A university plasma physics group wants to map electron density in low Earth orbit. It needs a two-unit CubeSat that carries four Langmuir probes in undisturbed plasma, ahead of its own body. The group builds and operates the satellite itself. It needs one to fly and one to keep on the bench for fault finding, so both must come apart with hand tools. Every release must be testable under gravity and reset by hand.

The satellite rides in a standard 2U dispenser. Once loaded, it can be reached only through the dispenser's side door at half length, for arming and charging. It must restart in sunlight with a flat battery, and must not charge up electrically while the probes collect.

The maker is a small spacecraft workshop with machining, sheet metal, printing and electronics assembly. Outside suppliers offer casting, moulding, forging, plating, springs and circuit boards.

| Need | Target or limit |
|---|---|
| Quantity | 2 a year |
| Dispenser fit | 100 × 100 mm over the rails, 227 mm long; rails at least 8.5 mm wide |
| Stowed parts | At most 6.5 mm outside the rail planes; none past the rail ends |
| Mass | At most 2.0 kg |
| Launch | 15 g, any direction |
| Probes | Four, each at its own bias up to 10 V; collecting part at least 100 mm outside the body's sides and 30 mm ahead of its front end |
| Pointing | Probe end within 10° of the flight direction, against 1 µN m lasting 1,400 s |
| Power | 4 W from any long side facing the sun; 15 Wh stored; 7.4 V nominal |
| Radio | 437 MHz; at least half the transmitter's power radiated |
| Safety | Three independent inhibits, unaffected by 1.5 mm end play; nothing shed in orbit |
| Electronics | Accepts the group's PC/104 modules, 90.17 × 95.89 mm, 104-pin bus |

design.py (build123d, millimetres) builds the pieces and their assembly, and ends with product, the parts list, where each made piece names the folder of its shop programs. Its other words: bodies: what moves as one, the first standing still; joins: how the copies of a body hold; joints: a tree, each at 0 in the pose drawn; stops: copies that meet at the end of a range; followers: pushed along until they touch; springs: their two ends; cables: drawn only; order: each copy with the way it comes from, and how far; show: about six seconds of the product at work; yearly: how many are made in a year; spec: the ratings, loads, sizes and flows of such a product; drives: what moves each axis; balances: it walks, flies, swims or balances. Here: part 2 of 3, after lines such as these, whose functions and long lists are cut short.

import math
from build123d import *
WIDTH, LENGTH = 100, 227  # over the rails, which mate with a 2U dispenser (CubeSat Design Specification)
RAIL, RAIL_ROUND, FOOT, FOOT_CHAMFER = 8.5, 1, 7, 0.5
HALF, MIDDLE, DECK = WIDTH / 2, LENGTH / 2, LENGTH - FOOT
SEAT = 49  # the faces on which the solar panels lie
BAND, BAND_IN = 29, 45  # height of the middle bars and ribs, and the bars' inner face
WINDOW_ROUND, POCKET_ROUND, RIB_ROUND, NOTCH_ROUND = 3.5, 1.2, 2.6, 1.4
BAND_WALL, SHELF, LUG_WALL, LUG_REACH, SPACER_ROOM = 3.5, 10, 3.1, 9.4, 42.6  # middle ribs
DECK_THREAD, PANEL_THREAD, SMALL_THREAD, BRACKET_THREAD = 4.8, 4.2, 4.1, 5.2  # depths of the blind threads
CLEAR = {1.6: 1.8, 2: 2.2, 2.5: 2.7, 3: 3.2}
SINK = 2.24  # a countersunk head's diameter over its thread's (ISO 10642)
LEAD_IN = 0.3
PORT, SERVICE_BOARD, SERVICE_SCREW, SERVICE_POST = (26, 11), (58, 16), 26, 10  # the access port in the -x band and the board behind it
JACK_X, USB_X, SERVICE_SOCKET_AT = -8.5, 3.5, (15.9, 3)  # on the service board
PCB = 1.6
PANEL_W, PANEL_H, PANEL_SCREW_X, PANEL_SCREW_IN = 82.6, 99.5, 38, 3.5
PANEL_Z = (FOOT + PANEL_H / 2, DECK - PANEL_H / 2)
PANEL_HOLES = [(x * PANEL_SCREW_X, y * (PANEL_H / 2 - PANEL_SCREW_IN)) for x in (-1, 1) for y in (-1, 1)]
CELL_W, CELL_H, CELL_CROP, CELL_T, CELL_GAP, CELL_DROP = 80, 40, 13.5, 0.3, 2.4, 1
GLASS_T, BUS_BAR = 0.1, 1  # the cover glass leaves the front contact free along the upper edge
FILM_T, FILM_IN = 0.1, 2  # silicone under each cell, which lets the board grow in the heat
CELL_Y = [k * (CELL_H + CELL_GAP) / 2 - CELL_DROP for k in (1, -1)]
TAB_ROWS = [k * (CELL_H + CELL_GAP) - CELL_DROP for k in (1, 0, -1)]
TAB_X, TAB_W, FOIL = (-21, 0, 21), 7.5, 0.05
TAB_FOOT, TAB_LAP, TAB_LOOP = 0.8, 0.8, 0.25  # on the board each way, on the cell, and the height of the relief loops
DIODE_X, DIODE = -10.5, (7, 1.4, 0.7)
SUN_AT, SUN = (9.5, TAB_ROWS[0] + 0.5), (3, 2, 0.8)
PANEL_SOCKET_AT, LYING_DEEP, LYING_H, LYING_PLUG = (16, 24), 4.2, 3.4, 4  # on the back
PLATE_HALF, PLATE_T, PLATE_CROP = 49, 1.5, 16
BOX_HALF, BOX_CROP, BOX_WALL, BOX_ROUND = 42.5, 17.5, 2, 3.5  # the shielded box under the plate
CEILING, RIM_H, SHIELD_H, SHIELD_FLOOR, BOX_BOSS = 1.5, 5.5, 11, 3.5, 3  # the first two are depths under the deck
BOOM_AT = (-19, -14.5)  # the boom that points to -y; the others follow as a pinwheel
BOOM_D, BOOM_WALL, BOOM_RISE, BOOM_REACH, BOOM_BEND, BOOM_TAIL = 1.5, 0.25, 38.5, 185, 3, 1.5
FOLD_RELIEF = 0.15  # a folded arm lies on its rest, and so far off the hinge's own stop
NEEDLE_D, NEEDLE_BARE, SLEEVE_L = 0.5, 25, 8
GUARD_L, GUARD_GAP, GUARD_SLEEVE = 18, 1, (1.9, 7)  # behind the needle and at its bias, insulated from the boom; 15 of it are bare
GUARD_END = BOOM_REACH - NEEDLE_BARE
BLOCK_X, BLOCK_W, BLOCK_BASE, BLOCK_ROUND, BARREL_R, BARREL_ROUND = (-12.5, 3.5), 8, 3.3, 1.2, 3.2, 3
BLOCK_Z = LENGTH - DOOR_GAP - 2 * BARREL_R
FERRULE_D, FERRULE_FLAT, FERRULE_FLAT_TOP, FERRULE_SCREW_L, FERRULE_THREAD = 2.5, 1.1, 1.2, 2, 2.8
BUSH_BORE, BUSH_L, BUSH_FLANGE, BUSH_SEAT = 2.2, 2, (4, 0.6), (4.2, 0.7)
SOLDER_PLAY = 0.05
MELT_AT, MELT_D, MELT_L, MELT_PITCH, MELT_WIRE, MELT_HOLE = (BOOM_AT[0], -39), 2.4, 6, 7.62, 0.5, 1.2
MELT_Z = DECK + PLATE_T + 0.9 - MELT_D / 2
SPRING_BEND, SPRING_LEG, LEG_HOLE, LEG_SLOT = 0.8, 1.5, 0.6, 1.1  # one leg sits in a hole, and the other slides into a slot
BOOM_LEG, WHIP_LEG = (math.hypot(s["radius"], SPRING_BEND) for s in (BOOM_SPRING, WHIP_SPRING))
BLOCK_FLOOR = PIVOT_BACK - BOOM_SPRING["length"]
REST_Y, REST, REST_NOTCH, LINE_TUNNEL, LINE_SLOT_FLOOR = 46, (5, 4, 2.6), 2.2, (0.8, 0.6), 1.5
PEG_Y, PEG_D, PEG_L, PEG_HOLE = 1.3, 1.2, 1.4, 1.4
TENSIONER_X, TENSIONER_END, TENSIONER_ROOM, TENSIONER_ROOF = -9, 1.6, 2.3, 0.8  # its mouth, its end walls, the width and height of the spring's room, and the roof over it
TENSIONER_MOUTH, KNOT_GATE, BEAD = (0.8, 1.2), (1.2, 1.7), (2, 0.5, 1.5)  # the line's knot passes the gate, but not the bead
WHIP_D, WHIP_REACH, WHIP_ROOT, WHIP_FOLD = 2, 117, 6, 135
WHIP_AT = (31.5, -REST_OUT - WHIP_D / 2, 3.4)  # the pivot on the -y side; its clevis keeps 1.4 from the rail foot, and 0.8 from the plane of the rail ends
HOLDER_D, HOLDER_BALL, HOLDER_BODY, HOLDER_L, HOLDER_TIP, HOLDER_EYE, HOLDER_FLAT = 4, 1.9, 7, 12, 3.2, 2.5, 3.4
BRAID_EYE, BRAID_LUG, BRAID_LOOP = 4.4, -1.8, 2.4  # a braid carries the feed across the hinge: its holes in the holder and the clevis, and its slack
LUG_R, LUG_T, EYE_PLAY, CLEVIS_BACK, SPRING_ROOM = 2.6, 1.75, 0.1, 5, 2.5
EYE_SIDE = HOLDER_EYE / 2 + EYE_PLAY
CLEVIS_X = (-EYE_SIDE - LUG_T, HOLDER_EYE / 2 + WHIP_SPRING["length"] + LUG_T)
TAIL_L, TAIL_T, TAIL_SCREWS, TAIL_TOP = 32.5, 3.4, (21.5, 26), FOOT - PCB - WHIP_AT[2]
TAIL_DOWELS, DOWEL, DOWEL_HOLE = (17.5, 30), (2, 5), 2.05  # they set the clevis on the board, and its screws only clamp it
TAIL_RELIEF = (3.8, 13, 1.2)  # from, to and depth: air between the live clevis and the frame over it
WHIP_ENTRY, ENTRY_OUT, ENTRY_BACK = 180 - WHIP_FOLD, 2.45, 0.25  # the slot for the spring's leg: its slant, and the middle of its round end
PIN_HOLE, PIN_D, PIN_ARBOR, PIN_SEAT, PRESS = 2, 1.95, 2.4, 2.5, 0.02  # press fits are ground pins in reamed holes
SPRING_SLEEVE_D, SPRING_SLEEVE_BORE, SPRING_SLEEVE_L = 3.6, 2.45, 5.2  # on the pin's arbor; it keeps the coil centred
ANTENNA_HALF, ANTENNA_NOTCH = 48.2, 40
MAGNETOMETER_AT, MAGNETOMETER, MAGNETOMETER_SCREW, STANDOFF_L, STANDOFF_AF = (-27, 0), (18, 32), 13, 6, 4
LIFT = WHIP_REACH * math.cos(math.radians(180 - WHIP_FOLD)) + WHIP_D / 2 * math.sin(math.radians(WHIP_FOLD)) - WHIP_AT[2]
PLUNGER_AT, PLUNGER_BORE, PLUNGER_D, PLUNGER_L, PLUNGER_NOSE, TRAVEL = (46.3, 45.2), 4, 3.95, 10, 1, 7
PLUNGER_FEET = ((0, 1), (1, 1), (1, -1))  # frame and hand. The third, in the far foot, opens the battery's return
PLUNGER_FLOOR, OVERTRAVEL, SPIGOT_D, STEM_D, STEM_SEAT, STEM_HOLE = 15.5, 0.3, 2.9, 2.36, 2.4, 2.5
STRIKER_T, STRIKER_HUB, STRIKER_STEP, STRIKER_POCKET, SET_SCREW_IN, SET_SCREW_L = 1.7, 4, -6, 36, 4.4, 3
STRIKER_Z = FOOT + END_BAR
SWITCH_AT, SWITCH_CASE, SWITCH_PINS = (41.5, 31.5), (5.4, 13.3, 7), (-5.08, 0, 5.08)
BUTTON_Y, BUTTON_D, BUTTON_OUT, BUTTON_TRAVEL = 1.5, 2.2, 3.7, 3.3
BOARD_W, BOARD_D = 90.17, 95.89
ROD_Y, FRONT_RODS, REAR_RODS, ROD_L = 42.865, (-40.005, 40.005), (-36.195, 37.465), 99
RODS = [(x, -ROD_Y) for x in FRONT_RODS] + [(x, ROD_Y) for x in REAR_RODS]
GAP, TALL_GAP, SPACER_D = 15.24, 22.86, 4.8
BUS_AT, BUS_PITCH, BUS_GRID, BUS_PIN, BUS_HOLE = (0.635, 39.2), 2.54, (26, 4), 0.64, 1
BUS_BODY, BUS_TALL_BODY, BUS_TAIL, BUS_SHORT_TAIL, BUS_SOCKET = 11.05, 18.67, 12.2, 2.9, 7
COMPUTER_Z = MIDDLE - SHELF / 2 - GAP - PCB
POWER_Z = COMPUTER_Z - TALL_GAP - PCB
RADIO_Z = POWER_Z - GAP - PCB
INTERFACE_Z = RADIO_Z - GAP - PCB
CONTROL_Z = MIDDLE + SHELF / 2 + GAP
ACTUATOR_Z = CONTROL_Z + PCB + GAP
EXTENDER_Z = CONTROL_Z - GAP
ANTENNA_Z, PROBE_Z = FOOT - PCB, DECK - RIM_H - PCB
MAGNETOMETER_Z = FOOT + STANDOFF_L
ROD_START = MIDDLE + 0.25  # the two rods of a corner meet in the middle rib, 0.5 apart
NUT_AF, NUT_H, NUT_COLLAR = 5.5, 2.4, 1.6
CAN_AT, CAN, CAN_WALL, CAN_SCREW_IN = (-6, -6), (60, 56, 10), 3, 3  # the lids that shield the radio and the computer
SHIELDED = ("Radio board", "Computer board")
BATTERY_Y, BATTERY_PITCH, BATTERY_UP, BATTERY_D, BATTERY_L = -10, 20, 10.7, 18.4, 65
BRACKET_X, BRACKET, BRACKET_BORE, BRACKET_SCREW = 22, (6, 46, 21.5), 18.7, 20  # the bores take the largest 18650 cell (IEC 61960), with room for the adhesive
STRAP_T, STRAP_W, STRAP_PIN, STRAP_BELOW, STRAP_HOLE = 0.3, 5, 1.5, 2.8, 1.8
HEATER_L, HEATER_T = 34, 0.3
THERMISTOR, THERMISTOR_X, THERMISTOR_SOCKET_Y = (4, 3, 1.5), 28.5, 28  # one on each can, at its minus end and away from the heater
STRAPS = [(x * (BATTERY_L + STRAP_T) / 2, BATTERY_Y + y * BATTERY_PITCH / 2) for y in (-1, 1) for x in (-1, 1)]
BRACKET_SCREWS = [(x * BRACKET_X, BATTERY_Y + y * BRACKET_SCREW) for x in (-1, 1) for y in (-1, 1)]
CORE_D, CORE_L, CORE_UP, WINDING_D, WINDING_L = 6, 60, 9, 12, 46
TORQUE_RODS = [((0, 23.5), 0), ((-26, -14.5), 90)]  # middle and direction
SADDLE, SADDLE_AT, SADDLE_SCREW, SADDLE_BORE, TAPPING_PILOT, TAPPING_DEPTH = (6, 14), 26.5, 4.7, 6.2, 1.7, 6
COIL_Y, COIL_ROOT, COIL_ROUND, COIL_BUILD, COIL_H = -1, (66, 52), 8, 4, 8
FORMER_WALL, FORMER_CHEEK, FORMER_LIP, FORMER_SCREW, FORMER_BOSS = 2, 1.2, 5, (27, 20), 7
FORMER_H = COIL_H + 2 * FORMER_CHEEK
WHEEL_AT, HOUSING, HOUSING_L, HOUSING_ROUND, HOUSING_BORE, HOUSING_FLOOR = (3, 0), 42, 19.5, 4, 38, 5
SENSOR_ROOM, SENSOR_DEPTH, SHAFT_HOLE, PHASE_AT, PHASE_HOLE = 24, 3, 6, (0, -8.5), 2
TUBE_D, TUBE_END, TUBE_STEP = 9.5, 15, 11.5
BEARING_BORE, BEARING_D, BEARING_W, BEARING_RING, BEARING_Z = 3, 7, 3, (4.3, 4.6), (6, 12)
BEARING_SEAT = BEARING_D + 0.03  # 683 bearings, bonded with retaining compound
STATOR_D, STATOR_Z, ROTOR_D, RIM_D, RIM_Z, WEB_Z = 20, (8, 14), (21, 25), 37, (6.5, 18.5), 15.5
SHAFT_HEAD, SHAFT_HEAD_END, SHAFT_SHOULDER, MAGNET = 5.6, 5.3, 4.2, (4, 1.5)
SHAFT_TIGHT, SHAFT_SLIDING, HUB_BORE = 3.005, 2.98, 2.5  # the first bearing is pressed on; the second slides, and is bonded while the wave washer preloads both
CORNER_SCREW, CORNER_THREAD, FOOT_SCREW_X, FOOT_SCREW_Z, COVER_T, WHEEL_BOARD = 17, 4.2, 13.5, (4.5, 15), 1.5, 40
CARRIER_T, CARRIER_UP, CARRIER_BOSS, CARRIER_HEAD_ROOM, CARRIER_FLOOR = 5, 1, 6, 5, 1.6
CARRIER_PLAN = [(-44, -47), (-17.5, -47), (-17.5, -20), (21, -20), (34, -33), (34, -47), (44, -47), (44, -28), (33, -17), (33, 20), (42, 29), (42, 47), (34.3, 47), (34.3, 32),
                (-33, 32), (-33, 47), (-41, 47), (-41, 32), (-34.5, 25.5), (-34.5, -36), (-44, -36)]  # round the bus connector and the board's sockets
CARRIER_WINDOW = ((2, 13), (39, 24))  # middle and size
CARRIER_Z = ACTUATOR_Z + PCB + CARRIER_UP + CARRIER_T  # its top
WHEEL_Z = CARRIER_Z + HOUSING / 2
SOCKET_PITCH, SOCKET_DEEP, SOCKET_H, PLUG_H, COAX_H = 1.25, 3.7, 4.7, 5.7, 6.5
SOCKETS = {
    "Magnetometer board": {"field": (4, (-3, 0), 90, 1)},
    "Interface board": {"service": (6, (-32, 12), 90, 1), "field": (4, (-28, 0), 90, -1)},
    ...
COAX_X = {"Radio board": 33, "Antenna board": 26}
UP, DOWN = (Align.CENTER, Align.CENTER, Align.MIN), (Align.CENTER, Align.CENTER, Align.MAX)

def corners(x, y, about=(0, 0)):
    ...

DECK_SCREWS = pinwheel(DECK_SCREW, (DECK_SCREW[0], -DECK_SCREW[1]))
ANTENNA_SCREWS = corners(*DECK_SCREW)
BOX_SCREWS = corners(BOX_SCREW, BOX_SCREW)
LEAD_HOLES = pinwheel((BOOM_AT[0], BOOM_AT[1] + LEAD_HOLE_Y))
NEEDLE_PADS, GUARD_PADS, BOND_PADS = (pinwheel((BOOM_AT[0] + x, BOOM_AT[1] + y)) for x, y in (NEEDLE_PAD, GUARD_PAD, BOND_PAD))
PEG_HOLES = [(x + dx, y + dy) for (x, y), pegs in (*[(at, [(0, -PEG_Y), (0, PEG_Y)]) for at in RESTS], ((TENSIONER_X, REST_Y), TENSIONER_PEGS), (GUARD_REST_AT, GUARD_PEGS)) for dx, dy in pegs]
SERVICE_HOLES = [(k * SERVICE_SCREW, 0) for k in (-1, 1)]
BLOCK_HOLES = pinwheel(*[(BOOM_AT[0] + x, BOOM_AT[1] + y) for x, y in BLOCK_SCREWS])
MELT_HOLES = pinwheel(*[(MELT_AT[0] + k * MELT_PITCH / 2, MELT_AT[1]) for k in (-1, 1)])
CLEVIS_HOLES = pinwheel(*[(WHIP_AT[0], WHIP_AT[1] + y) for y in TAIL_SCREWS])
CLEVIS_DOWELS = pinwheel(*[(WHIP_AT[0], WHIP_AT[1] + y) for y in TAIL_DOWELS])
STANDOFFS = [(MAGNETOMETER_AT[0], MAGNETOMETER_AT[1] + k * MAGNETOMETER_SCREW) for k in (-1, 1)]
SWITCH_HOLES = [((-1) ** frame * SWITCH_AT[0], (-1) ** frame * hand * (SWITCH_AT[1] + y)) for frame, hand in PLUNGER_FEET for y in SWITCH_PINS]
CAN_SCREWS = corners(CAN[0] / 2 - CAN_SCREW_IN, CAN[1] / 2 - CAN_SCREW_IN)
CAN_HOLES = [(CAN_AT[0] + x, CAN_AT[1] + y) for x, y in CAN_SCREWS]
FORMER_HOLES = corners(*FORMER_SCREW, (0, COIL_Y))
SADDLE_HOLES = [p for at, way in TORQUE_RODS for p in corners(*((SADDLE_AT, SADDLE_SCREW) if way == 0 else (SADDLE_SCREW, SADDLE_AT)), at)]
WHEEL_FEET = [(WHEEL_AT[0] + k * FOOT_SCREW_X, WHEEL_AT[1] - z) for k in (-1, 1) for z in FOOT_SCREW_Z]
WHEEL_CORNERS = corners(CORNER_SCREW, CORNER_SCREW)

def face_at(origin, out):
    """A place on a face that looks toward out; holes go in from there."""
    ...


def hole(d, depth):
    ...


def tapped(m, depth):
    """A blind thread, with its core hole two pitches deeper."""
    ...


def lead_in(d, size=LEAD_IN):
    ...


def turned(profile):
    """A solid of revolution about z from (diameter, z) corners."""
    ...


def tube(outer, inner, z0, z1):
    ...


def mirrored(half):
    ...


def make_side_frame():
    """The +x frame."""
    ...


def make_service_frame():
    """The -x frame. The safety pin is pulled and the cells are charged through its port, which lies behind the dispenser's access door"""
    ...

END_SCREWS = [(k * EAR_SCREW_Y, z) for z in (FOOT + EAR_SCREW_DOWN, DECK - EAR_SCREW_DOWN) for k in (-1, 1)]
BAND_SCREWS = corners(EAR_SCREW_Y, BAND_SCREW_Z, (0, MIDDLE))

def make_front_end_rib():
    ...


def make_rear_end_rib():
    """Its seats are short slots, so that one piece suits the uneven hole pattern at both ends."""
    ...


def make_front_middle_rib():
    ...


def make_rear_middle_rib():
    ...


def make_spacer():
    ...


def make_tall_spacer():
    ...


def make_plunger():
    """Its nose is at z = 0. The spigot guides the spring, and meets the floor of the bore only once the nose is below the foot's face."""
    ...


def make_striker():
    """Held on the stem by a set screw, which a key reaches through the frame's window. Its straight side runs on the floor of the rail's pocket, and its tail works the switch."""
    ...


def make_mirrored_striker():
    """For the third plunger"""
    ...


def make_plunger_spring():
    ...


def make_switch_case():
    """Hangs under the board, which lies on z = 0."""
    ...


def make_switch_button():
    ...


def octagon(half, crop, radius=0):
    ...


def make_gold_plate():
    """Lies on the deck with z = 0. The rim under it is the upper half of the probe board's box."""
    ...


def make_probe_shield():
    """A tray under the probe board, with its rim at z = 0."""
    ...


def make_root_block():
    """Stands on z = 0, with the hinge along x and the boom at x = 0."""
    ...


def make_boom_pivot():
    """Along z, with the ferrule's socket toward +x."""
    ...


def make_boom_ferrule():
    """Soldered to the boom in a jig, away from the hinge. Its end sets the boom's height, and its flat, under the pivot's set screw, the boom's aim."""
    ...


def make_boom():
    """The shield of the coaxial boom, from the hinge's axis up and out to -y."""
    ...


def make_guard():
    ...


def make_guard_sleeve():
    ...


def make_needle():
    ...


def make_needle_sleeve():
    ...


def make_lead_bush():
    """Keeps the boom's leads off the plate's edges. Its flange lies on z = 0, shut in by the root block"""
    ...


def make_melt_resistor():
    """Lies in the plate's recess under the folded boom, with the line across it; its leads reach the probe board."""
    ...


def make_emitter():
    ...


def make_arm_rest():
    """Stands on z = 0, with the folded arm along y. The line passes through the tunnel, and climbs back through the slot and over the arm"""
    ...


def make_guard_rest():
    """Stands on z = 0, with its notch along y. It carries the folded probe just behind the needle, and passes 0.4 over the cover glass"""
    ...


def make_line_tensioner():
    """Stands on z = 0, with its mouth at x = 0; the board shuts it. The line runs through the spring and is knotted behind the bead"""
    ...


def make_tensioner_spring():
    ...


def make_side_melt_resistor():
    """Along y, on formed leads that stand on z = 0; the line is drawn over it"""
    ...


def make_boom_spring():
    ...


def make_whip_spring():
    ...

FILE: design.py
# ================================================================ antenna unit
def make_whip_clevis():
    """About the pivot, which lies along x. The holder meets the slope when open. Holder and spring go in square to the slope, and the slot in the outer lug winds the spring as they do."""
    x0, x1 = CLEVIS_X
    stop, slope = HOLDER_D / 2 + FOLD_RELIEF, HOLDER_D / 2 / math.sin(math.radians(WHIP_FOLD))
    with BuildPart() as clevis:
        with BuildSketch(Plane.YZ.offset(x0)):
            Circle(LUG_R)
            Rectangle(CLEVIS_BACK, 2 * LUG_R, align=(Align.MIN, Align.CENTER))
        extrude(amount=x1 - x0)
        with Locations((0, CLEVIS_BACK, TAIL_TOP)):
            Box(-2 * x0, TAIL_L - CLEVIS_BACK, TAIL_T, align=(Align.CENTER, Align.MIN, Align.MAX))
        y0, y1, deep = TAIL_RELIEF
        with BuildSketch(Plane.YZ.offset(x0)):
            with Locations((y0, TAIL_TOP - deep)):
                RectangleRounded(y1 - y0, 2 * LUG_R, NOTCH_ROUND, align=Align.MIN)
        extrude(amount=x1 - x0, mode=Mode.SUBTRACT)
        with BuildSketch(Plane.YZ):
            Polygon((stop, LUG_R), (-LUG_R, LUG_R), (-LUG_R, -LUG_R), (slope - LUG_R, -LUG_R), (stop, stop - slope), align=None)
        extrude(amount=EYE_SIDE, both=True, mode=Mode.SUBTRACT)
        with Locations((EYE_SIDE, SPRING_ROOM, 0)):
            Box(x1 - LUG_T - EYE_SIDE, 2 * LUG_R + 1, 2 * LUG_R, align=(Align.MIN, Align.MAX, Align.CENTER), mode=Mode.SUBTRACT)
        with Locations(face_at((x1, 0, 0), (1, 0, 0))):
            hole(PIN_SEAT, LUG_T)
            hole(PIN_HOLE, x1 - x0)
        with BuildSketch(Plane.YZ.offset(x1)):
            with Locations(Rot(0, 0, WHIP_ENTRY)), Locations((ENTRY_OUT, ENTRY_BACK + LUG_R / 2)):
                SlotCenterToCenter(LUG_R, LEG_SLOT, rotation=90)
        extrude(amount=-LUG_T, mode=Mode.SUBTRACT)
        with Locations(face_at((x0, BRAID_LUG, 0), (-1, 0, 0))):
            hole(LEG_HOLE, LUG_T)
        for places, d in ((TAIL_SCREWS, 2), (TAIL_DOWELS, DOWEL[0])):
            with Locations(*[(0, y, TAIL_TOP) for y in places]):
                hole(d, TAIL_T)
    return clevis.part


HOLDER_SHOULDER = 0.5  # where the ball has grown to the full diameter


def make_whip_holder():
    """Along z from the pivot, which lies along x."""
    with BuildPart() as holder:
        with BuildSketch(Plane.XZ):
            with BuildLine():
                RadiusArc((0, -HOLDER_BALL), (HOLDER_BALL, 0), -HOLDER_BALL)
                Polyline((HOLDER_BALL, 0), (HOLDER_D / 2, HOLDER_SHOULDER), (HOLDER_D / 2, HOLDER_BODY), (HOLDER_TIP / 2, HOLDER_L), (0, HOLDER_L), (0, -HOLDER_BALL))
            make_face()
        revolve(axis=Axis.Z)
        with Locations(*[(k * (HOLDER_EYE + HOLDER_D) / 2, 0, HOLDER_FLAT) for k in (-1, 1)]):
            Box(HOLDER_D, HOLDER_D, 2 * HOLDER_FLAT, align=DOWN, mode=Mode.SUBTRACT)
        for z, d in ((0, PIN_HOLE), (WHIP_LEG, LEG_HOLE), (BRAID_EYE, LEG_HOLE)):
            with Locations(face_at((HOLDER_D / 2, 0, z), (1, 0, 0))):
                hole(d, HOLDER_D)
        with Locations((0, 0, HOLDER_L)):
            hole(WHIP_D + SOLDER_PLAY, HOLDER_L - WHIP_ROOT)
    return holder.part


PIN_PROFILE = [(PIN_D - 2 * LEAD_IN, CLEVIS_X[0]), (PIN_D, CLEVIS_X[0] + LEAD_IN), (PIN_D, EYE_SIDE), (PIN_ARBOR, EYE_SIDE), (PIN_ARBOR, CLEVIS_X[1] - LUG_T - LEAD_IN),
               (PIN_SEAT + PRESS, CLEVIS_X[1] - LUG_T), (PIN_SEAT + PRESS, CLEVIS_X[1])]


def make_whip_pin():
    """Journal, spring arbor and press seat; the arbor's shoulder keeps the holder in place."""
    return turned([(0, CLEVIS_X[0]), *PIN_PROFILE, (0, CLEVIS_X[1])])


def make_spring_sleeve():
    """The whip spring's mandrel. It goes in with the coil, since it wouldn't pass the pin's seat."""
    with BuildPart() as sleeve:
        Cylinder(SPRING_SLEEVE_D / 2, SPRING_SLEEVE_L, align=UP)
        Cylinder(SPRING_SLEEVE_BORE / 2, SPRING_SLEEVE_L, align=UP, mode=Mode.SUBTRACT)
        chamfer(sleeve.edges().filter_by(GeomType.CIRCLE).group_by(SortBy.RADIUS)[0], LEAD_IN)
    return sleeve.part


WHIP_CHAMFER = 0.3


def make_whip():
    with BuildPart() as whip:
        Cylinder(WHIP_D / 2, WHIP_REACH - WHIP_ROOT, align=UP)
        chamfer(whip.edges().filter_by(GeomType.CIRCLE), WHIP_CHAMFER)
    return whip.part


# ================================================================ circuit boards, bare
def board(outline, *drilled):
    """drilled: (points, diameter) for each size of hole."""
    with BuildPart() as bare:
        with BuildSketch():
            add(outline)
            for points, d in drilled:
                with Locations(*points):
                    Circle(d / 2, mode=Mode.SUBTRACT)
        extrude(amount=PCB)
    return bare.part


def plain(w, h, radius=0):
    with BuildSketch() as outline:
        RectangleRounded(w, h, radius) if radius else Rectangle(w, h)
    return outline.sketch


BUS_PINS = [(BUS_AT[0] + (i - (BUS_GRID[0] - 1) / 2) * BUS_PITCH, BUS_AT[1] + (j - (BUS_GRID[1] - 1) / 2) * BUS_PITCH) for i in range(BUS_GRID[0]) for j in range(BUS_GRID[1])]


def stack_board(*drilled):
    """A PC/104 board. Its edges are plain, as a bought module's are; the leads pass outside them."""
    return board(plain(BOARD_W, BOARD_D, 1), (RODS, CLEAR[3]), (BUS_PINS, BUS_HOLE), *drilled)


SWITCH_HOLE, WIRE_HOLE = 1.3, 0.8


def make_interface_board():
    return stack_board((SWITCH_HOLES, SWITCH_HOLE))


def make_radio_board():
    return stack_board((CAN_HOLES, CLEAR[2]))


def make_power_board():
    return stack_board((BRACKET_SCREWS, CLEAR[2.5]), (STRAPS, STRAP_HOLE))


def make_computer_board():
    return stack_board((CAN_HOLES, CLEAR[2]))


def make_control_board():
    return stack_board((FORMER_HOLES, CLEAR[2.5]))


def make_actuator_board():
    return stack_board()


def make_wheel_board():
    return board(plain(WHEEL_BOARD, WHEEL_BOARD, HOUSING_ROUND - 1), (WHEEL_CORNERS, CLEAR[2]))


def make_probe_board():
    return board(octagon(BOX_HALF, BOX_CROP, BOX_ROUND), (BOX_SCREWS, CLEAR[2]), (MELT_HOLES + NEEDLE_PADS + GUARD_PADS + BOND_PADS, WIRE_HOLE))


def make_antenna_board():
    """Notched for the rail feet."""
    with BuildSketch() as outline:
        Rectangle(2 * ANTENNA_HALF, 2 * ANTENNA_NOTCH)
        Rectangle(2 * ANTENNA_NOTCH, 2 * ANTENNA_HALF)
        fillet(outline.vertices(), 0.8)
    return board(outline.sketch, (ANTENNA_SCREWS + CLEVIS_HOLES + STANDOFFS, CLEAR[2]), (CLEVIS_DOWELS, DOWEL_HOLE))


def make_magnetometer_board():
    return board(plain(*MAGNETOMETER, 2), ([(0, k * MAGNETOMETER_SCREW) for k in (-1, 1)], CLEAR[2]))


def make_solar_board():
    return board(plain(PANEL_W, PANEL_H), (PANEL_HOLES, CLEAR[2.5]))


def make_lower_solar_board():
    return board(plain(PANEL_W, PANEL_H), (PANEL_HOLES, CLEAR[2.5]), (PEG_HOLES, PEG_HOLE))


def make_service_board():
    return board(plain(*SERVICE_BOARD, 1), (SERVICE_HOLES, CLEAR[2]))


# ================================================================ what sits on the boards
def cell_outline(inset=0):
    with BuildSketch() as outline:
        Rectangle(CELL_W - 2 * inset, CELL_H - 2 * inset)
        chamfer(outline.vertices().group_by(Axis.Y)[0], CELL_CROP - inset * (2 - math.sqrt(2)))
    return outline.sketch


def make_solar_cell():
    """Its back is the plus pole, and the ledge along its upper edge the minus."""
    with BuildPart() as cell:
        extrude(cell_outline(), amount=CELL_T)
        with Locations((0, CELL_H / 2, CELL_T)):
            Box(CELL_W, 2 * BUS_BAR, GLASS_T, align=DOWN, mode=Mode.SUBTRACT)
    return cell.part


def make_cell_film():
    with BuildPart() as film:
        extrude(cell_outline(FILM_IN), amount=FILM_T)
    return film.part


# The underside of a foil, across its row: from the front of the cell below over a loop to the board, and over another to the back of the cell above
EDGE, LEDGE, BACK_FOIL = CELL_GAP / 2, FILM_T + CELL_T - GLASS_T, FILM_T - FOIL
FRONT_FOIL = [(-EDGE - TAB_LAP, LEDGE), (-EDGE, LEDGE), (0.3 - EDGE, LEDGE + TAB_LOOP), (0.5 - EDGE, LEDGE + TAB_LOOP), (1 - EDGE, 0)]
REAR_FOIL = [(EDGE - 0.9, 0), (EDGE - 0.6, TAB_LOOP), (EDGE - 0.4, TAB_LOOP), (EDGE - 0.2, BACK_FOIL), (EDGE + 2 * TAB_LAP, BACK_FOIL)]


def foil_tab(underside):
    with BuildPart() as tab:
        with BuildSketch(Plane.YZ):
            Polygon(*underside, *[(y, z + FOIL) for y, z in reversed(underside)], align=None)
        extrude(amount=TAB_W / 2, both=True)
    return tab.part


def chip(size):
    with BuildPart() as part:
        Box(*size, align=UP)
    return part.part


def bus_connector(body, tail):
    """Two 2 x 26 stack-through sockets side by side, standing on z = 0."""
    with BuildPart() as connector:
        Box(BUS_GRID[0] * BUS_PITCH, BUS_GRID[1] * BUS_PITCH, body, align=UP)
        with BuildSketch(mode=Mode.PRIVATE) as pins:
            with GridLocations(BUS_PITCH, BUS_PITCH, *BUS_GRID):
                Rectangle(BUS_PIN, BUS_PIN)
        extrude(pins.sketch, amount=-tail)
        extrude(Pos(0, 0, body) * pins.sketch, amount=-BUS_SOCKET, mode=Mode.SUBTRACT)
    return connector.part


def socket(ways):
    """An upright 1.25 mm header with its keyed plug in it."""
    long = (ways - 1) * SOCKET_PITCH + 3
    with BuildPart() as pair:
        Box(long, SOCKET_DEEP, SOCKET_H, align=UP)
        Box(long + 3.4, 2.2, 0.6, align=UP)  # solder ears
        Box(long - 0.8, SOCKET_DEEP - 1, PLUG_H, align=UP)  # plug
        with Locations((0, SOCKET_DEEP / 2 - 0.4, 0)):
            Box(1, 0.8, PLUG_H, align=UP)  # key
    return pair.part


def lying_socket(ways):
    """A lying 1.25 mm header; its plug points to +x."""
    long = (ways - 1) * SOCKET_PITCH + 3
    with BuildPart() as pair:
        Box(LYING_DEEP, long, LYING_H, align=UP)
        with Locations((0, 0, 0.4)):
            Box(LYING_PLUG, long - 0.8, LYING_H - 0.8, align=(Align.MIN, Align.CENTER, Align.MIN))
    return pair.part


COAX_PLUG = 5


def make_coax_socket():
    """An upright MMCX jack with an angled plug, whose cable leaves toward +x."""
    with BuildPart() as pair:
        Box(3.5, 3.5, 1, align=UP)
        Cylinder(1.6, COAX_H, align=UP)
        with Locations((0, 0, COAX_H)):
            Box(3.5, 3.5, 3.5)
            Cylinder(1.3, COAX_PLUG, rotation=(0, 90, 0), align=UP)
    return pair.part


def make_shield_lid():
    """Its rim lies on z = 0."""
    with BuildPart() as can:
        extrude(plain(CAN[0], CAN[1], CAN_SCREW_IN), amount=CAN[2])
        with BuildSketch() as room:
            Rectangle(CAN[0] - 2 * CAN_WALL, CAN[1] - 2 * CAN_WALL)
            with Locations(*CAN_SCREWS):
                Circle(CAN_SCREW_IN, mode=Mode.SUBTRACT)
            fillet(room.vertices(), RIB_ROUND)
        extrude(amount=CAN[2] - CAN_WALL, mode=Mode.SUBTRACT)
        with Locations(*[face_at((x, y, 0), (0, 0, -1)) for x, y in CAN_SCREWS]):
            tapped(2, SMALL_THREAD)
    return can.part


# ================================================================ battery
def make_battery_cell():
    """From its minus end at z = 0."""
    can = BATTERY_L - 1.2
    return turned([(0, 0), (BATTERY_D - 0.8, 0), (BATTERY_D, 0.5), (BATTERY_D, can - 0.5), (BATTERY_D - 0.8, can), (6.6, can), (6.6, BATTERY_L), (0, BATTERY_L)])


def make_battery_bracket():
    """Stands on z = 0, with the cells along x."""
    thick, wide, high = BRACKET
    with BuildPart() as bracket:
        with BuildSketch(Plane.YZ) as outline:
            Rectangle(wide, high, align=(Align.CENTER, Align.MIN))
            fillet(outline.vertices().group_by(Axis.Y)[-1], 8)
        extrude(amount=thick / 2, both=True)
        with Locations(*[face_at((thick / 2, k * BATTERY_PITCH / 2, BATTERY_UP), (1, 0, 0)) for k in (-1, 1)]):
            hole(BRACKET_BORE, thick)
            lead_in(BRACKET_BORE)
        with Locations(*[face_at((0, k * BRACKET_SCREW, 0), (0, 0, -1)) for k in (-1, 1)]):
            tapped(2.5, BRACKET_THREAD)
    return bracket.part


def make_battery_tab():
    """Flat, with y = 0 on the board: welded to a cell's end, and soldered through the board."""
    with BuildPart() as tab:
        with BuildSketch() as blank:
            Polygon(*mirrored([(STRAP_PIN / 2, -STRAP_BELOW), (STRAP_PIN / 2, 0.5), (STRAP_W / 2, 2.5), (STRAP_W / 2, BATTERY_UP + STRAP_W / 2)]), align=None)
            fillet(blank.vertices().group_by(Axis.Y)[-1], 1.5)
        extrude(amount=STRAP_T)
    return tab.part


def make_battery_heater():
    """A foil draped over both cells; z = 0 is the plane of their axes."""
    r = BATTERY_D / 2
    with BuildPart() as foil:
        with BuildSketch(Plane.YZ):
            SlotCenterToCenter(BATTERY_PITCH, BATTERY_D + 2 * HEATER_T)
            SlotCenterToCenter(BATTERY_PITCH, BATTERY_D, mode=Mode.SUBTRACT)
            Rectangle(3 * BATTERY_PITCH, 2 * r, align=(Align.CENTER, Align.MAX), mode=Mode.SUBTRACT)
        extrude(amount=HEATER_L / 2, both=True)
    return foil.part


def make_cell_thermistor():
    """About its cell's axis, which lies along x, and with the bed of heat-conducting epoxy that bonds it to the can."""
    long, wide, thick = THERMISTOR
    with BuildPart() as head:
        with Locations((0, BATTERY_D / 2 + thick, 0)):
            Box(long, 2 * thick, wide, align=(Align.CENTER, Align.MAX, Align.CENTER))
        fillet(head.edges().filter_by(Axis.X).group_by(Axis.Y)[-1], 0.5)
        Cylinder(BATTERY_D / 2, long, rotation=(0, 90, 0), mode=Mode.SUBTRACT)
    return head.part


# ================================================================ magnetorquers
CORE_PROFILE = [(CORE_D - 1, -CORE_L / 2), (CORE_D, 0.5 - CORE_L / 2), (CORE_D, CORE_L / 2 - 0.5), (CORE_D - 1, CORE_L / 2)]


def make_rod_core():
    return turned([(0, -CORE_L / 2), *CORE_PROFILE, (0, CORE_L / 2)])


def make_rod_winding():
    return tube(WINDING_D, CORE_D + SOLDER_PLAY, -WINDING_L / 2, WINDING_L / 2)


def make_rod_saddle():
    thick, wide = SADDLE
    with BuildPart() as saddle:
        with BuildSketch(Plane.YZ):
            Rectangle(wide, CORE_UP, align=(Align.CENTER, Align.MIN))
            with Locations((0, CORE_UP)):
                Circle(wide / 2)
        extrude(amount=thick / 2, both=True)
        for k in (-1, 1):
            with Locations(face_at((k * thick / 2, 0, CORE_UP), (k, 0, 0))):
                hole(SADDLE_BORE, thick)
                lead_in(SADDLE_BORE, 0.5)
            with Locations(face_at((0, k * SADDLE_SCREW, 0), (0, 0, -1))):
                hole(TAPPING_PILOT, TAPPING_DEPTH)
    return saddle.part


def coil_outline(out):
    return plain(COIL_ROOT[0] + 2 * out, COIL_ROOT[1] + 2 * out, COIL_ROUND + out)


def make_coil_former():
    """A bobbin that hangs under the control board, which lies on z = 0."""
    with BuildPart() as former:
        extrude(coil_outline(0), amount=-FORMER_H)
        for z in (0, FORMER_CHEEK - FORMER_H):
            extrude(Pos(0, 0, z) * coil_outline(FORMER_LIP), amount=-FORMER_CHEEK)
        with BuildSketch():
            add(coil_outline(-FORMER_WALL))
            with Locations(*corners(*FORMER_SCREW)):
                Circle(FORMER_BOSS / 2, mode=Mode.SUBTRACT)
        extrude(amount=-FORMER_H, mode=Mode.SUBTRACT)
        with Locations(*corners(*FORMER_SCREW)):
            hole(TAPPING_PILOT, TAPPING_DEPTH)
    return former.part


def make_coil_winding():
    with BuildPart() as winding:
        extrude(coil_outline(COIL_BUILD), amount=-COIL_H)
        extrude(coil_outline(0), amount=-COIL_H, mode=Mode.SUBTRACT)
    return winding.part


# ================================================================ momentum wheel, all along z from the housing's back
def make_wheel_carrier():
    """Its top is z = 0. Four bosses hold it clear of the board, and the heads of the wheel's and the saddles' screws are sunk in its underside."""
    with BuildPart() as carrier:
        with BuildSketch() as plan:
            Polygon(*CARRIER_PLAN, align=None)
            with Locations(CARRIER_WINDOW[0]):
                Rectangle(*CARRIER_WINDOW[1], mode=Mode.SUBTRACT)
            fillet(plan.vertices(), RIB_ROUND)
        extrude(amount=-CARRIER_T)
        with Locations(*[(x, y, -CARRIER_T) for x, y in RODS]):
            Cylinder(CARRIER_BOSS / 2, CARRIER_UP, align=DOWN)
        for points, d in ((RODS, CLEAR[3]), (SADDLE_HOLES, CLEAR[2.5]), (WHEEL_FEET, CLEAR[2])):
            with Locations(*points):
                hole(d, CARRIER_T + CARRIER_UP)
        with Locations(*[(x, y, -CARRIER_FLOOR) for x, y in SADDLE_HOLES + WHEEL_FEET]):
            hole(CARRIER_HEAD_ROOM, CARRIER_T)
        with Locations(*[face_at((x, y, -CARRIER_T - CARRIER_UP), (0, 0, -1)) for x, y in RODS]):
            lead_in(CLEAR[3])
    return carrier.part


def make_wheel_housing():
    """Stands on its -y side."""
    with BuildPart() as housing:
        extrude(plain(HOUSING, HOUSING, HOUSING_ROUND), amount=HOUSING_L)
        with Locations((0, 0, HOUSING_L)):
            hole(HOUSING_BORE, HOUSING_L - HOUSING_FLOOR)
        Cylinder(TUBE_STEP / 2, STATOR_Z[0], align=UP)
        Cylinder(TUBE_D / 2, TUBE_END, align=UP)
        with Locations((0, 0, TUBE_END)):
            hole(BEARING_SEAT, TUBE_END - BEARING_Z[0])
            hole(SHAFT_HOLE, TUBE_END)
            lead_in(BEARING_SEAT)
        with Locations(face_at((0, 0, 0), (0, 0, -1))):
            hole(SENSOR_ROOM, SENSOR_DEPTH)
        with Locations((*PHASE_AT, HOUSING_FLOOR)):
            hole(PHASE_HOLE, HOUSING_FLOOR)
        with Locations(*[face_at((x, y, z), (0, 0, out)) for x, y in WHEEL_CORNERS for z, out in ((0, -1), (HOUSING_L, 1))]):
            tapped(2, CORNER_THREAD)
        with Locations(*[face_at((k * FOOT_SCREW_X, -HOUSING / 2, z), (0, -1, 0)) for k in (-1, 1) for z in FOOT_SCREW_Z]):
            tapped(2, SMALL_THREAD)
    return housing.part


def make_wheel_cover():
    with BuildPart() as cover:
        extrude(plain(HOUSING, HOUSING, HOUSING_ROUND), amount=COVER_T)
        with Locations(*[(x, y, COVER_T) for x, y in WHEEL_CORNERS]):
            hole(CLEAR[2], COVER_T)
    return cover.part


RIM_BORE = ROTOR_D[1] + SOLDER_PLAY

def make_flywheel():
    """A heavy rim on a web; the magnet ring is bonded in the rim. The running rotor is balanced to G1 by spot drilling the rim's back before the cover goes on"""
    z0, z1 = RIM_Z
    c = LEAD_IN
    return turned([(RIM_BORE + 2 * c, z0), (RIM_D - 2 * c, z0), (RIM_D, z0 + c), (RIM_D, z1 - c), (RIM_D - 2 * c, z1), (HUB_BORE, z1), (HUB_BORE, WEB_Z),
                   (RIM_BORE, WEB_Z), (RIM_BORE, z0 + c)])


SHAFT_SEAT, SHAFT_STEP = HUB_BORE + PRESS, BEARING_Z[0] + BEARING_W
SHAFT_TIP = [(SHAFT_SEAT - 2 * LEAD_IN, RIM_Z[1]), (SHAFT_SEAT, RIM_Z[1] - LEAD_IN), (SHAFT_SEAT, WEB_Z)]
SHAFT_JOURNALS = [(SHAFT_SLIDING, WEB_Z), (SHAFT_SLIDING, SHAFT_STEP), (SHAFT_TIGHT, SHAFT_STEP), (SHAFT_TIGHT, BEARING_Z[0])]
SHAFT_COLLAR = [(SHAFT_SHOULDER, BEARING_Z[0]), (SHAFT_SHOULDER, SHAFT_HEAD_END), (SHAFT_HEAD, SHAFT_HEAD_END)]


def make_wheel_shaft():
    """Its head holds the encoder's magnet."""
    with BuildPart() as shaft:
        add(turned([(0, RIM_Z[1]), *SHAFT_TIP, *SHAFT_JOURNALS, *SHAFT_COLLAR, (SHAFT_HEAD, SENSOR_DEPTH), (0, SENSOR_DEPTH)]))
        with Locations(face_at((0, 0, SENSOR_DEPTH), (0, 0, -1))):
            hole(MAGNET[0] + SOLDER_PLAY, MAGNET[1])
    return shaft.part


SLEEVE_D, SLEEVE_BORE = BEARING_D - 0.05, 5.3


def make_bearing_sleeve():
    return tube(SLEEVE_D, SLEEVE_BORE, 0, BEARING_Z[1] - BEARING_Z[0] - BEARING_W)


def bearing_ring(seat, race, edge):
    back = seat + math.copysign(2 * edge, race - seat)
    return turned([(race, 0), (back, 0), (seat, edge), (seat, BEARING_W - edge), (back, BEARING_W), (race, BEARING_W)])


def make_wheel_stator():
    """Nine wound teeth on a hub."""
    z0, z1 = STATOR_Z
    with BuildPart() as stator:
        add(tube(TUBE_STEP + 1, TUBE_D + SOLDER_PLAY, z0, z1))
        with BuildSketch(Plane.XY.offset(z0 + 1)):
            Circle(STATOR_D / 2)
            Circle(STATOR_D / 2 - 0.8, mode=Mode.SUBTRACT)
            with PolarLocations(STATOR_D / 2, 9, start_angle=-70):
                Rectangle(3, 1.2, mode=Mode.SUBTRACT)
        extrude(amount=z1 - z0 - 2)
        with BuildSketch(Plane.XY.offset(z0)):
            with PolarLocations((TUBE_STEP + STATOR_D) / 4 - 0.2, 9, start_angle=-90):
                RectangleRounded(3.6, 3.6, 0.6)
        extrude(amount=z1 - z0)
    return stator.part


def make_wheel_rotor():
    return tube(ROTOR_D[1], ROTOR_D[0], STATOR_Z[0] - 0.5, WEB_Z)


# ================================================================ standard fasteners; the origin is on the face that bears on the work
def screw(m, length, head, key):
    """head: (diameter, z) corners from the shank up."""
    with BuildPart() as part:
        add(turned([(0, -length), (0.76 * m, -length), (m, 0.12 * m - length), *head, (0, head[-1][1])]))
        with BuildSketch(Plane.XY.offset(head[-1][1])):
            if key:
                RegularPolygon(key / 2, 6, major_radius=False)
            else:
                Rectangle(m, 0.25 * m)
                Rectangle(0.25 * m, m)
        extrude(amount=-0.42 * m, mode=Mode.SUBTRACT)
    return part.part


def cap_screw(m, length):
    d = {1.6: 3, 2: 3.8, 2.5: 4.5}[m]
    return screw(m, length, [(m, 0), (d, 0), (d, 0.9 * m), (d - 0.2 * m, m)], 1.5 if m < 2.5 else 2)


def pan_screw(m, length):
    return screw(m, length, [(m, 0), (1.95 * m, 0), (1.95 * m, 0.36 * m), (1.65 * m, 0.64 * m), (1.2 * m, 0.8 * m)], 0)


def button_screw(m, length):
    return screw(m, length, [(m, 0), (4.7, 0), (4.7, 0.2), (4.3, 0.56), (3.3, 1.1), (1.9, 1.4)], 1.5)


def sunk_screw(m, length):
    return screw(m, length, [(m, (1 - SINK) * m / 2), (SINK * m, 0)], 1.3 if m < 2.5 else 1.5)


def hexagon(af, high, m):
    with BuildPart() as nut:
        with BuildSketch():
            RegularPolygon(af / 2, 6, major_radius=False)
            Circle(m / 2, mode=Mode.SUBTRACT)
        extrude(amount=high)
    return nut.part


def lock_nut():
    with BuildPart() as nut:
        add(hexagon(NUT_AF, NUT_H, 3))
        add(turned([(3, NUT_H), (5.2, NUT_H), (5.2, NUT_H + NUT_COLLAR - 0.4), (4.4, NUT_H + NUT_COLLAR), (3, NUT_H + NUT_COLLAR)]))
    return nut.part


def set_screw(m, length):
    return screw(m, length, [(m, 0)], 0.9)


def pin(d, z0, z1):
    return turned([(0, z0), (0.8 * d, z0), (d, z0 + 0.1 * d), (d, z1 - 0.1 * d), (0.8 * d, z1), (0, z1)])


# ================================================================ where things are
BODY = Pos(0, 0, LIFT)
OVER = Rot(180, 0, 0)
SIDES = [BODY * Rot(0, 0, 90 * k) for k in range(4)]  # -y, +x, +y, -x
FRAMES = SIDES[::2]
PANELS = [side * Pos(0, -SEAT, z) * Rot(90, 0, 0) for z in PANEL_Z for side in SIDES]
LOWER, UPPER = PANELS[:4], PANELS[4:]
TENSIONERS = [panel * Pos(TENSIONER_X, REST_Y, PCB) for panel in LOWER]
BLOCKS = [side * Pos(*BOOM_AT, BLOCK_Z) for side in SIDES]
BOOM_AXES = [block * Pos(0, 0, BARREL_R) for block in BLOCKS]
ALONG_X = Plane((0, 0, 0), x_dir=(0, 0, 1), z_dir=(1, 0, 0)).location
GUARDS = [axis * Pos(0, GUARD_L - GUARD_END, BOOM_RISE) * Rot(90, 0, 0) for axis in BOOM_AXES]
NEEDLES = [guard * Pos(0, 0, GUARD_L - SLEEVE_L) for guard in GUARDS]
BOOM_SPRINGS = [axis * Pos(BLOCK_FLOOR, 0, 0) * ALONG_X * Rot(0, 0, 180) for axis in BOOM_AXES]
WHIP_AXES = [side * Pos(*WHIP_AT) for side in SIDES]
WHIPS = [axis * Rot(WHIP_FOLD, 0, 0) for axis in WHIP_AXES]
WHIP_SPRINGS = [axis * Rot(WHIP_ENTRY, 0, 0) * Plane((CLEVIS_X[1] - LUG_T, 0, 0), x_dir=(0, 1, 0), z_dir=(-1, 0, 0)).location for axis in WHIP_AXES]
PLUNGERS = [FRAMES[frame] * Pos(PLUNGER_AT[0], hand * PLUNGER_AT[1], 0) for frame, hand in PLUNGER_FEET]
SET_SCREWS = [place * face_at((0, -hand * (STEM_D / 2 + SET_SCREW_L), STRIKER_Z + STRIKER_HUB / 2), (0, -hand, 0)) for place, (_, hand) in zip(PLUNGERS, PLUNGER_FEET)]
SWITCHES = [FRAMES[frame] * Pos(SWITCH_AT[0], hand * SWITCH_AT[1], INTERFACE_Z) * Rot(0, 0, 90 - 90 * hand) for frame, hand in PLUNGER_FEET]
BUTTONS = [switch * Pos(0, BUTTON_Y, -SWITCH_CASE[2] - BUTTON_OUT) for switch in SWITCHES]
WHEEL = BODY * Pos(*WHEEL_AT, WHEEL_Z) * Rot(90, 0, 0)
CARRIER = BODY * Pos(0, 0, CARRIER_Z)
RODS_ON_CARRIER = [CARRIER * Pos(*at) * Rot(0, 0, way) for at, way in TORQUE_RODS]
BATTERY = BODY * Pos(0, BATTERY_Y, POWER_Z + PCB)
THERMISTORS = [BATTERY * Rot(0, 0, turn) * Pos(THERMISTOR_X, BATTERY_PITCH / 2, BATTERY_UP) for turn in (180, 0)]
BOARDS = {name: BODY * Pos(0, 0, z) for name, z in (("Antenna board", ANTENNA_Z), ("Interface board", INTERFACE_Z), ("Radio board", RADIO_Z), ("Power board", POWER_Z),
          ("Computer board", COMPUTER_Z), ("Control board", CONTROL_Z), ("Actuator board", ACTUATOR_Z), ("Probe board", PROBE_Z))}
BOARDS["Magnetometer board"] = BODY * Pos(*MAGNETOMETER_AT, MAGNETOMETER_Z)
BOARDS["Wheel board"] = WHEEL * Rot(0, 180, 0)
BOARDS["Service board"] = FRAMES[1] * Pos(0, 0, MIDDLE) * Plane.YZ.offset(BAND_IN - SERVICE_POST - PCB).location
SERVICE_SOCKET = BOARDS["Service board"] * Pos(*SERVICE_SOCKET_AT, PCB) * Rot(0, 0, -90)


def on(name, points, side=1):
    """Places on a board's top (1) or underside (-1), looking away from it."""
    return [BOARDS[name] * (Pos(x, y, PCB) if side > 0 else Pos(x, y, 0) * OVER) for x, y in points]


def under_carrier(points):
    return [CARRIER * Pos(x, y, -CARRIER_FLOOR) * OVER for x, y in points]


def socket_place(name, use):
    ways, at, angle, side = SOCKETS[name][use]
    return on(name, [at], side)[0] * Rot(0, 0, angle)


def sockets_of(ways):
    return [(name, use) for name in SOCKETS for use in SOCKETS[name] if SOCKETS[name][use][0] == ways]


if __name__ == "__main__":
    front_rib, rear_rib, spacer, tall_spacer = make_front_end_rib(), make_rear_end_rib(), make_spacer(), make_tall_spacer()
    plunger, striker, plunger_spring, switch_case, button = make_plunger(), make_striker(), make_plunger_spring(), make_switch_case(), make_switch_button()
    block, pivot, boom, needle, sleeve, boom_spring = make_root_block(), make_boom_pivot(), make_boom(), make_needle(), make_needle_sleeve(), make_boom_spring()
    ferrule, guard, guard_sleeve, rest, side_melt = make_boom_ferrule(), make_guard(), make_guard_sleeve(), make_arm_rest(), make_side_melt_resistor()
    guard_rest, tensioner, tensioner_spring, bead = make_guard_rest(), make_line_tensioner(), make_tensioner_spring(), tube(*BEAD[:2], 0, BEAD[2])
    mirrored_striker, thermistor, dowel = make_mirrored_striker(), make_cell_thermistor(), pin(DOWEL[0], 0, DOWEL[1])
    clevis, holder, whip_pin, whip, whip_spring = make_whip_clevis(), make_whip_holder(), make_whip_pin(), make_whip(), make_whip_spring()
    spring_sleeve = make_spring_sleeve()
    panel, lower_panel, cell, film, diode, sun = make_solar_board(), make_lower_solar_board(), make_solar_cell(), make_cell_film(), chip(DIODE), chip(SUN)
    front_tab, tab, rear_tab = foil_tab([*FRONT_FOIL, (TAB_FOOT, 0)]), foil_tab(FRONT_FOIL + REAR_FOIL), foil_tab([(-TAB_FOOT, 0), *REAR_FOIL])
    battery_cell, bracket, battery_tab, core, winding, saddle = make_battery_cell(), make_battery_bracket(), make_battery_tab(), make_rod_core(), make_rod_winding(), make_rod_saddle()
    connector, tall_connector, coax, melt = bus_connector(BUS_BODY, BUS_TAIL), bus_connector(BUS_TALL_BODY, BUS_TAIL), make_coax_socket(), make_melt_resistor()
    socket_2, socket_4, socket_6, socket_8, lying_4, lying_6 = socket(2), socket(4), socket(6), socket(8), lying_socket(4), lying_socket(6)
    lid, bush, post, ferrule_screw, port_screw = make_shield_lid(), make_lead_bush(), hexagon(STANDOFF_AF, SERVICE_POST, 2), set_screw(2, FERRULE_SCREW_L), sunk_screw(2, 8)
    inner_ring, outer_ring = bearing_ring(BEARING_BORE, BEARING_RING[0], 0.1), bearing_ring(BEARING_D, BEARING_RING[1], 0.3)
    rod, nut, grub, standoff = pin(3, -ROD_L, 0), lock_nut(), set_screw(2, SET_SCREW_L), hexagon(STANDOFF_AF, STANDOFF_L, 2)
    end_screw, band_screw, plate_screw, panel_screw = sunk_screw(2.5, 10), sunk_screw(2.5, 8), sunk_screw(2, 5), button_screw(2.5, 5)
    block_screw, box_screw, battery_screw, board_screw, brass_screw, tapping_screw = cap_screw(1.6, 4), cap_screw(2, 16), cap_screw(2.5, 6), pan_screw(2, 5), pan_screw(2, 4), pan_screw(2.2, 6.5)

    assembly = Compound(children=[
        FRAMES[0] * make_side_frame(),  # Side frame-1
        FRAMES[1] * make_service_frame(),  # Service frame-1
        *[SIDES[0] * Pos(0, -SEAT, z) * Rot(0, turn, 0) * front_rib for z, turn in ((FOOT, 180), (DECK, 0))],  # Front end rib
        *[SIDES[2] * Pos(0, -SEAT, z) * Rot(0, turn, 0) * rear_rib for z, turn in ((FOOT, 180), (DECK, 0))],  # Rear end rib
        SIDES[0] * Pos(0, -SEAT, MIDDLE) * make_front_middle_rib(),  # Front middle rib-1
        SIDES[2] * Pos(0, -SEAT, MIDDLE) * make_rear_middle_rib(),  # Rear middle rib-1
        *[place * face_at((SEAT, y, z), (1, 0, 0)) * end_screw for place in FRAMES for y, z in END_SCREWS],  # End screw
        *[place * face_at((SEAT, y, z), (1, 0, 0)) * band_screw for place in FRAMES for y, z in BAND_SCREWS],  # Band screw
        *[BODY * Pos(x, y, z) * rod for z in (LENGTH - ROD_START, ROD_START + ROD_L) for x, y in RODS],  # Stack rod
        *[BODY * Pos(x, y, z - GAP) * spacer for z in (RADIO_Z, POWER_Z, MIDDLE - SHELF / 2, CONTROL_Z, ACTUATOR_Z) for x, y in RODS],  # Spacer
        *[place * tall_spacer for place in on("Power board", RODS)],  # Tall spacer
        *[place * nut for place in on("Interface board", RODS, -1) + [CARRIER * Pos(*at) for at in RODS]],  # Stack nut
        *[place * Pos(0, 0, -TRAVEL) * plunger for place in PLUNGERS],  # Plunger
        *[place * Pos(0, 0, STRIKER_Z) * striker for place in PLUNGERS[:2]],  # Striker
        PLUNGERS[2] * Pos(0, 0, STRIKER_Z) * mirrored_striker,  # Mirrored striker-1
        *[place * grub for place in SET_SCREWS],  # Set screw
        *[place * Pos(0, 0, PLUNGER_L - TRAVEL) * plunger_spring for place in PLUNGERS],  # Plunger spring
        *[place * switch_case for place in SWITCHES],  # Deployment switch
        *[place * button for place in BUTTONS],  # Switch button
        BOARDS["Service board"] * make_service_board(),  # Service board-1
        *[place * post for place in on("Service board", SERVICE_HOLES)],  # Service standoff
        *[place * board_screw for place in on("Service board", SERVICE_HOLES, -1)],  # Service screw
        *[FRAMES[1] * face_at((SEAT, y, MIDDLE), (1, 0, 0)) * port_screw for y, _ in SERVICE_HOLES],  # Port screw
        BOARDS["Interface board"] * make_interface_board(),  # Interface board-1
        BOARDS["Radio board"] * make_radio_board(),  # Radio board-1
        BOARDS["Power board"] * make_power_board(),  # Power board-1
        BOARDS["Computer board"] * make_computer_board(),  # Computer board-1
        BOARDS["Control board"] * make_control_board(),  # Control board-1
        BOARDS["Actuator board"] * make_actuator_board(),  # Actuator board-1
        on("Interface board", [BUS_AT])[0] * bus_connector(BUS_BODY, BUS_SHORT_TAIL),  # End bus connector-1
        *[on(name, [BUS_AT])[0] * connector for name in ("Radio board", "Control board", "Actuator board")],  # Bus connector
        *[on(name, [BUS_AT])[0] * tall_connector for name in ("Power board", "Computer board")],  # Tall bus connector
        BODY * Pos(*BUS_AT, EXTENDER_Z) * connector,  # Bus extender-1
        *[on(name, [CAN_AT])[0] * lid for name in SHIELDED],  # Shield lid
        *[place * board_screw for name in SHIELDED for place in on(name, CAN_HOLES, -1)],  # Shield screw
        *[on(name, [(x, 0)])[0] * coax for name, x in COAX_X.items()],  # Coax socket
        *[BATTERY * Pos(k * BRACKET_X, 0, 0) * bracket for k in (-1, 1)],  # Battery bracket
        *[BATTERY * Pos(k * BATTERY_L / 2, k * BATTERY_PITCH / 2, BATTERY_UP) * Rot(0, -90 * k, 0) * battery_cell for k in (-1, 1)],  # Battery cell
        *[place * Plane.YZ.offset(-STRAP_T / 2).location * battery_tab for place in on("Power board", STRAPS)],  # Battery tab
        BATTERY * Pos(0, 0, BATTERY_UP) * make_battery_heater(),  # Battery heater-1
        *[place * thermistor for place in THERMISTORS],  # Cell thermistor
        *[place * battery_screw for place in on("Power board", BRACKET_SCREWS, -1)],  # Battery screw
        BOARDS["Control board"] * Pos(0, COIL_Y, 0) * make_coil_former(),  # Coil former-1
        BOARDS["Control board"] * Pos(0, COIL_Y, -FORMER_CHEEK) * make_coil_winding(),  # Air coil winding-1
        *[place * tapping_screw for place in on("Control board", FORMER_HOLES)],  # Former screw
        CARRIER * make_wheel_carrier(),  # Wheel carrier-1
        *[place * Pos(0, 0, CORE_UP) * ALONG_X * core for place in RODS_ON_CARRIER],  # Torque rod core
        *[place * Pos(0, 0, CORE_UP) * ALONG_X * winding for place in RODS_ON_CARRIER],  # Torque rod winding
        *[place * Pos(k * SADDLE_AT, 0, 0) * saddle for place in RODS_ON_CARRIER for k in (-1, 1)],  # Rod saddle
        *[place * tapping_screw for place in under_carrier(SADDLE_HOLES)],  # Saddle screw
        WHEEL * make_wheel_housing(),  # Wheel housing-1
        WHEEL * make_wheel_stator(),  # Wheel stator-1
        WHEEL * make_wheel_rotor(),  # Wheel rotor-1
        WHEEL * make_flywheel(),  # Flywheel-1
        WHEEL * make_wheel_shaft(),  # Wheel shaft-1
        *[WHEEL * Pos(0, 0, z) * inner_ring for z in BEARING_Z],  # Bearing inner ring
        *[WHEEL * Pos(0, 0, z) * outer_ring for z in BEARING_Z],  # Bearing outer ring
        WHEEL * Pos(0, 0, BEARING_Z[0] + BEARING_W) * make_bearing_sleeve(),  # Bearing sleeve-1
        WHEEL * tube(BEARING_RING[0], BEARING_BORE + 0.1, TUBE_END, WEB_Z),  # Preload wave washer-1
        WHEEL * Pos(0, 0, SENSOR_DEPTH) * pin(MAGNET[0], 0, MAGNET[1]),  # Encoder magnet-1
        WHEEL * Pos(0, 0, HOUSING_L) * make_wheel_cover(),  # Wheel cover-1
        BOARDS["Wheel board"] * make_wheel_board(),  # Wheel board-1
        *[place * board_screw for place in [WHEEL * Pos(x, y, HOUSING_L + COVER_T) for x, y in WHEEL_CORNERS] + on("Wheel board", WHEEL_CORNERS) + under_carrier(WHEEL_FEET)],  # Wheel screw
        BODY * Pos(0, 0, DECK) * make_gold_plate(),  # Gold plate-1
        *[BODY * Pos(x, y, DECK + PLATE_T) * plate_screw for x, y in DECK_SCREWS],  # Plate screw
        *[BODY * Pos(x, y, BLOCK_Z - BUSH_SEAT[1]) * bush for x, y in LEAD_HOLES],  # Lead bush
        *[place * block for place in BLOCKS],  # Root block
        *[BODY * Pos(x, y, DECK - CEILING) * OVER * block_screw for x, y in BLOCK_HOLES],  # Block screw
        *[place * ALONG_X * pivot for place in BOOM_AXES],  # Boom pivot
        *[place * boom_spring for place in BOOM_SPRINGS],  # Boom spring
        *[place * boom for place in BOOM_AXES],  # Boom
        *[place * ferrule for place in BOOM_AXES],  # Boom ferrule
        *[place * face_at((FERRULE_FLAT + FERRULE_SCREW_L, 0, 0), (1, 0, 0)) * ferrule_screw for place in BOOM_AXES],  # Ferrule screw
        *[place * Pos(0, 0, -GUARD_GAP / 2) * guard_sleeve for place in GUARDS],  # Guard sleeve
        *[place * guard for place in GUARDS],  # Guard
        *[place * sleeve for place in NEEDLES],  # Needle sleeve
        *[place * needle for place in NEEDLES],  # Needle
        *[side * Pos(*MELT_AT, MELT_Z) * melt for side in SIDES],  # Melt resistor
        BOARDS["Probe board"] * make_probe_board(),  # Probe board-1
        on("Probe board", [(0, 0)])[0] * make_emitter(),  # Electron emitter-1
        BOARDS["Probe board"] * make_probe_shield(),  # Probe shield-1
        *[place * Pos(0, 0, SHIELD_H) * box_screw for place in on("Probe board", BOX_SCREWS, -1)],  # Box screw
        BOARDS["Antenna board"] * make_antenna_board(),  # Antenna board-1
        *[place * board_screw for place in on("Antenna board", ANTENNA_SCREWS, -1)],  # Antenna screw
        *[place * clevis for place in WHIP_AXES],  # Whip clevis
        *[place * Pos(0, y, TAIL_TOP - TAIL_T) * dowel for place in WHIP_AXES for y in TAIL_DOWELS],  # Clevis dowel
        *[place * board_screw for place in on("Antenna board", CLEVIS_HOLES)],  # Clevis screw
        *[place * ALONG_X * whip_pin for place in WHIP_AXES],  # Whip pin
        *[place * whip_spring for place in WHIP_SPRINGS],  # Whip spring
        *[place * ALONG_X * Pos(0, 0, EYE_SIDE) * spring_sleeve for place in WHIP_AXES],  # Spring sleeve
        *[place * holder for place in WHIPS],  # Whip holder
        *[place * Pos(0, 0, WHIP_ROOT) * whip for place in WHIPS],  # Whip
        BOARDS["Magnetometer board"] * make_magnetometer_board(),  # Magnetometer board-1
        *[place * standoff for place in on("Antenna board", STANDOFFS)],  # Standoff
        *[place * brass_screw for place in on("Antenna board", STANDOFFS, -1) + [BODY * Pos(x, y, MAGNETOMETER_Z + PCB) for x, y in STANDOFFS]],  # Brass screw
        *[place * lower_panel for place in LOWER],  # Lower solar board
        *[place * panel for place in UPPER],  # Solar board
        *[place * Pos(0, y, PCB) * film for place in PANELS for y in CELL_Y],  # Cell film
        *[place * Pos(0, y, PCB + FILM_T) * cell for place in PANELS for y in CELL_Y],  # Solar cell
        *[place * Pos(x, TAB_ROWS[0], PCB) * front_tab for place in PANELS for x in TAB_X],  # Front tab
        *[place * Pos(x, TAB_ROWS[1], PCB) * tab for place in PANELS for x in TAB_X],  # Cell tab
        *[place * Pos(x, TAB_ROWS[2], PCB) * rear_tab for place in PANELS for x in TAB_X],  # Rear tab
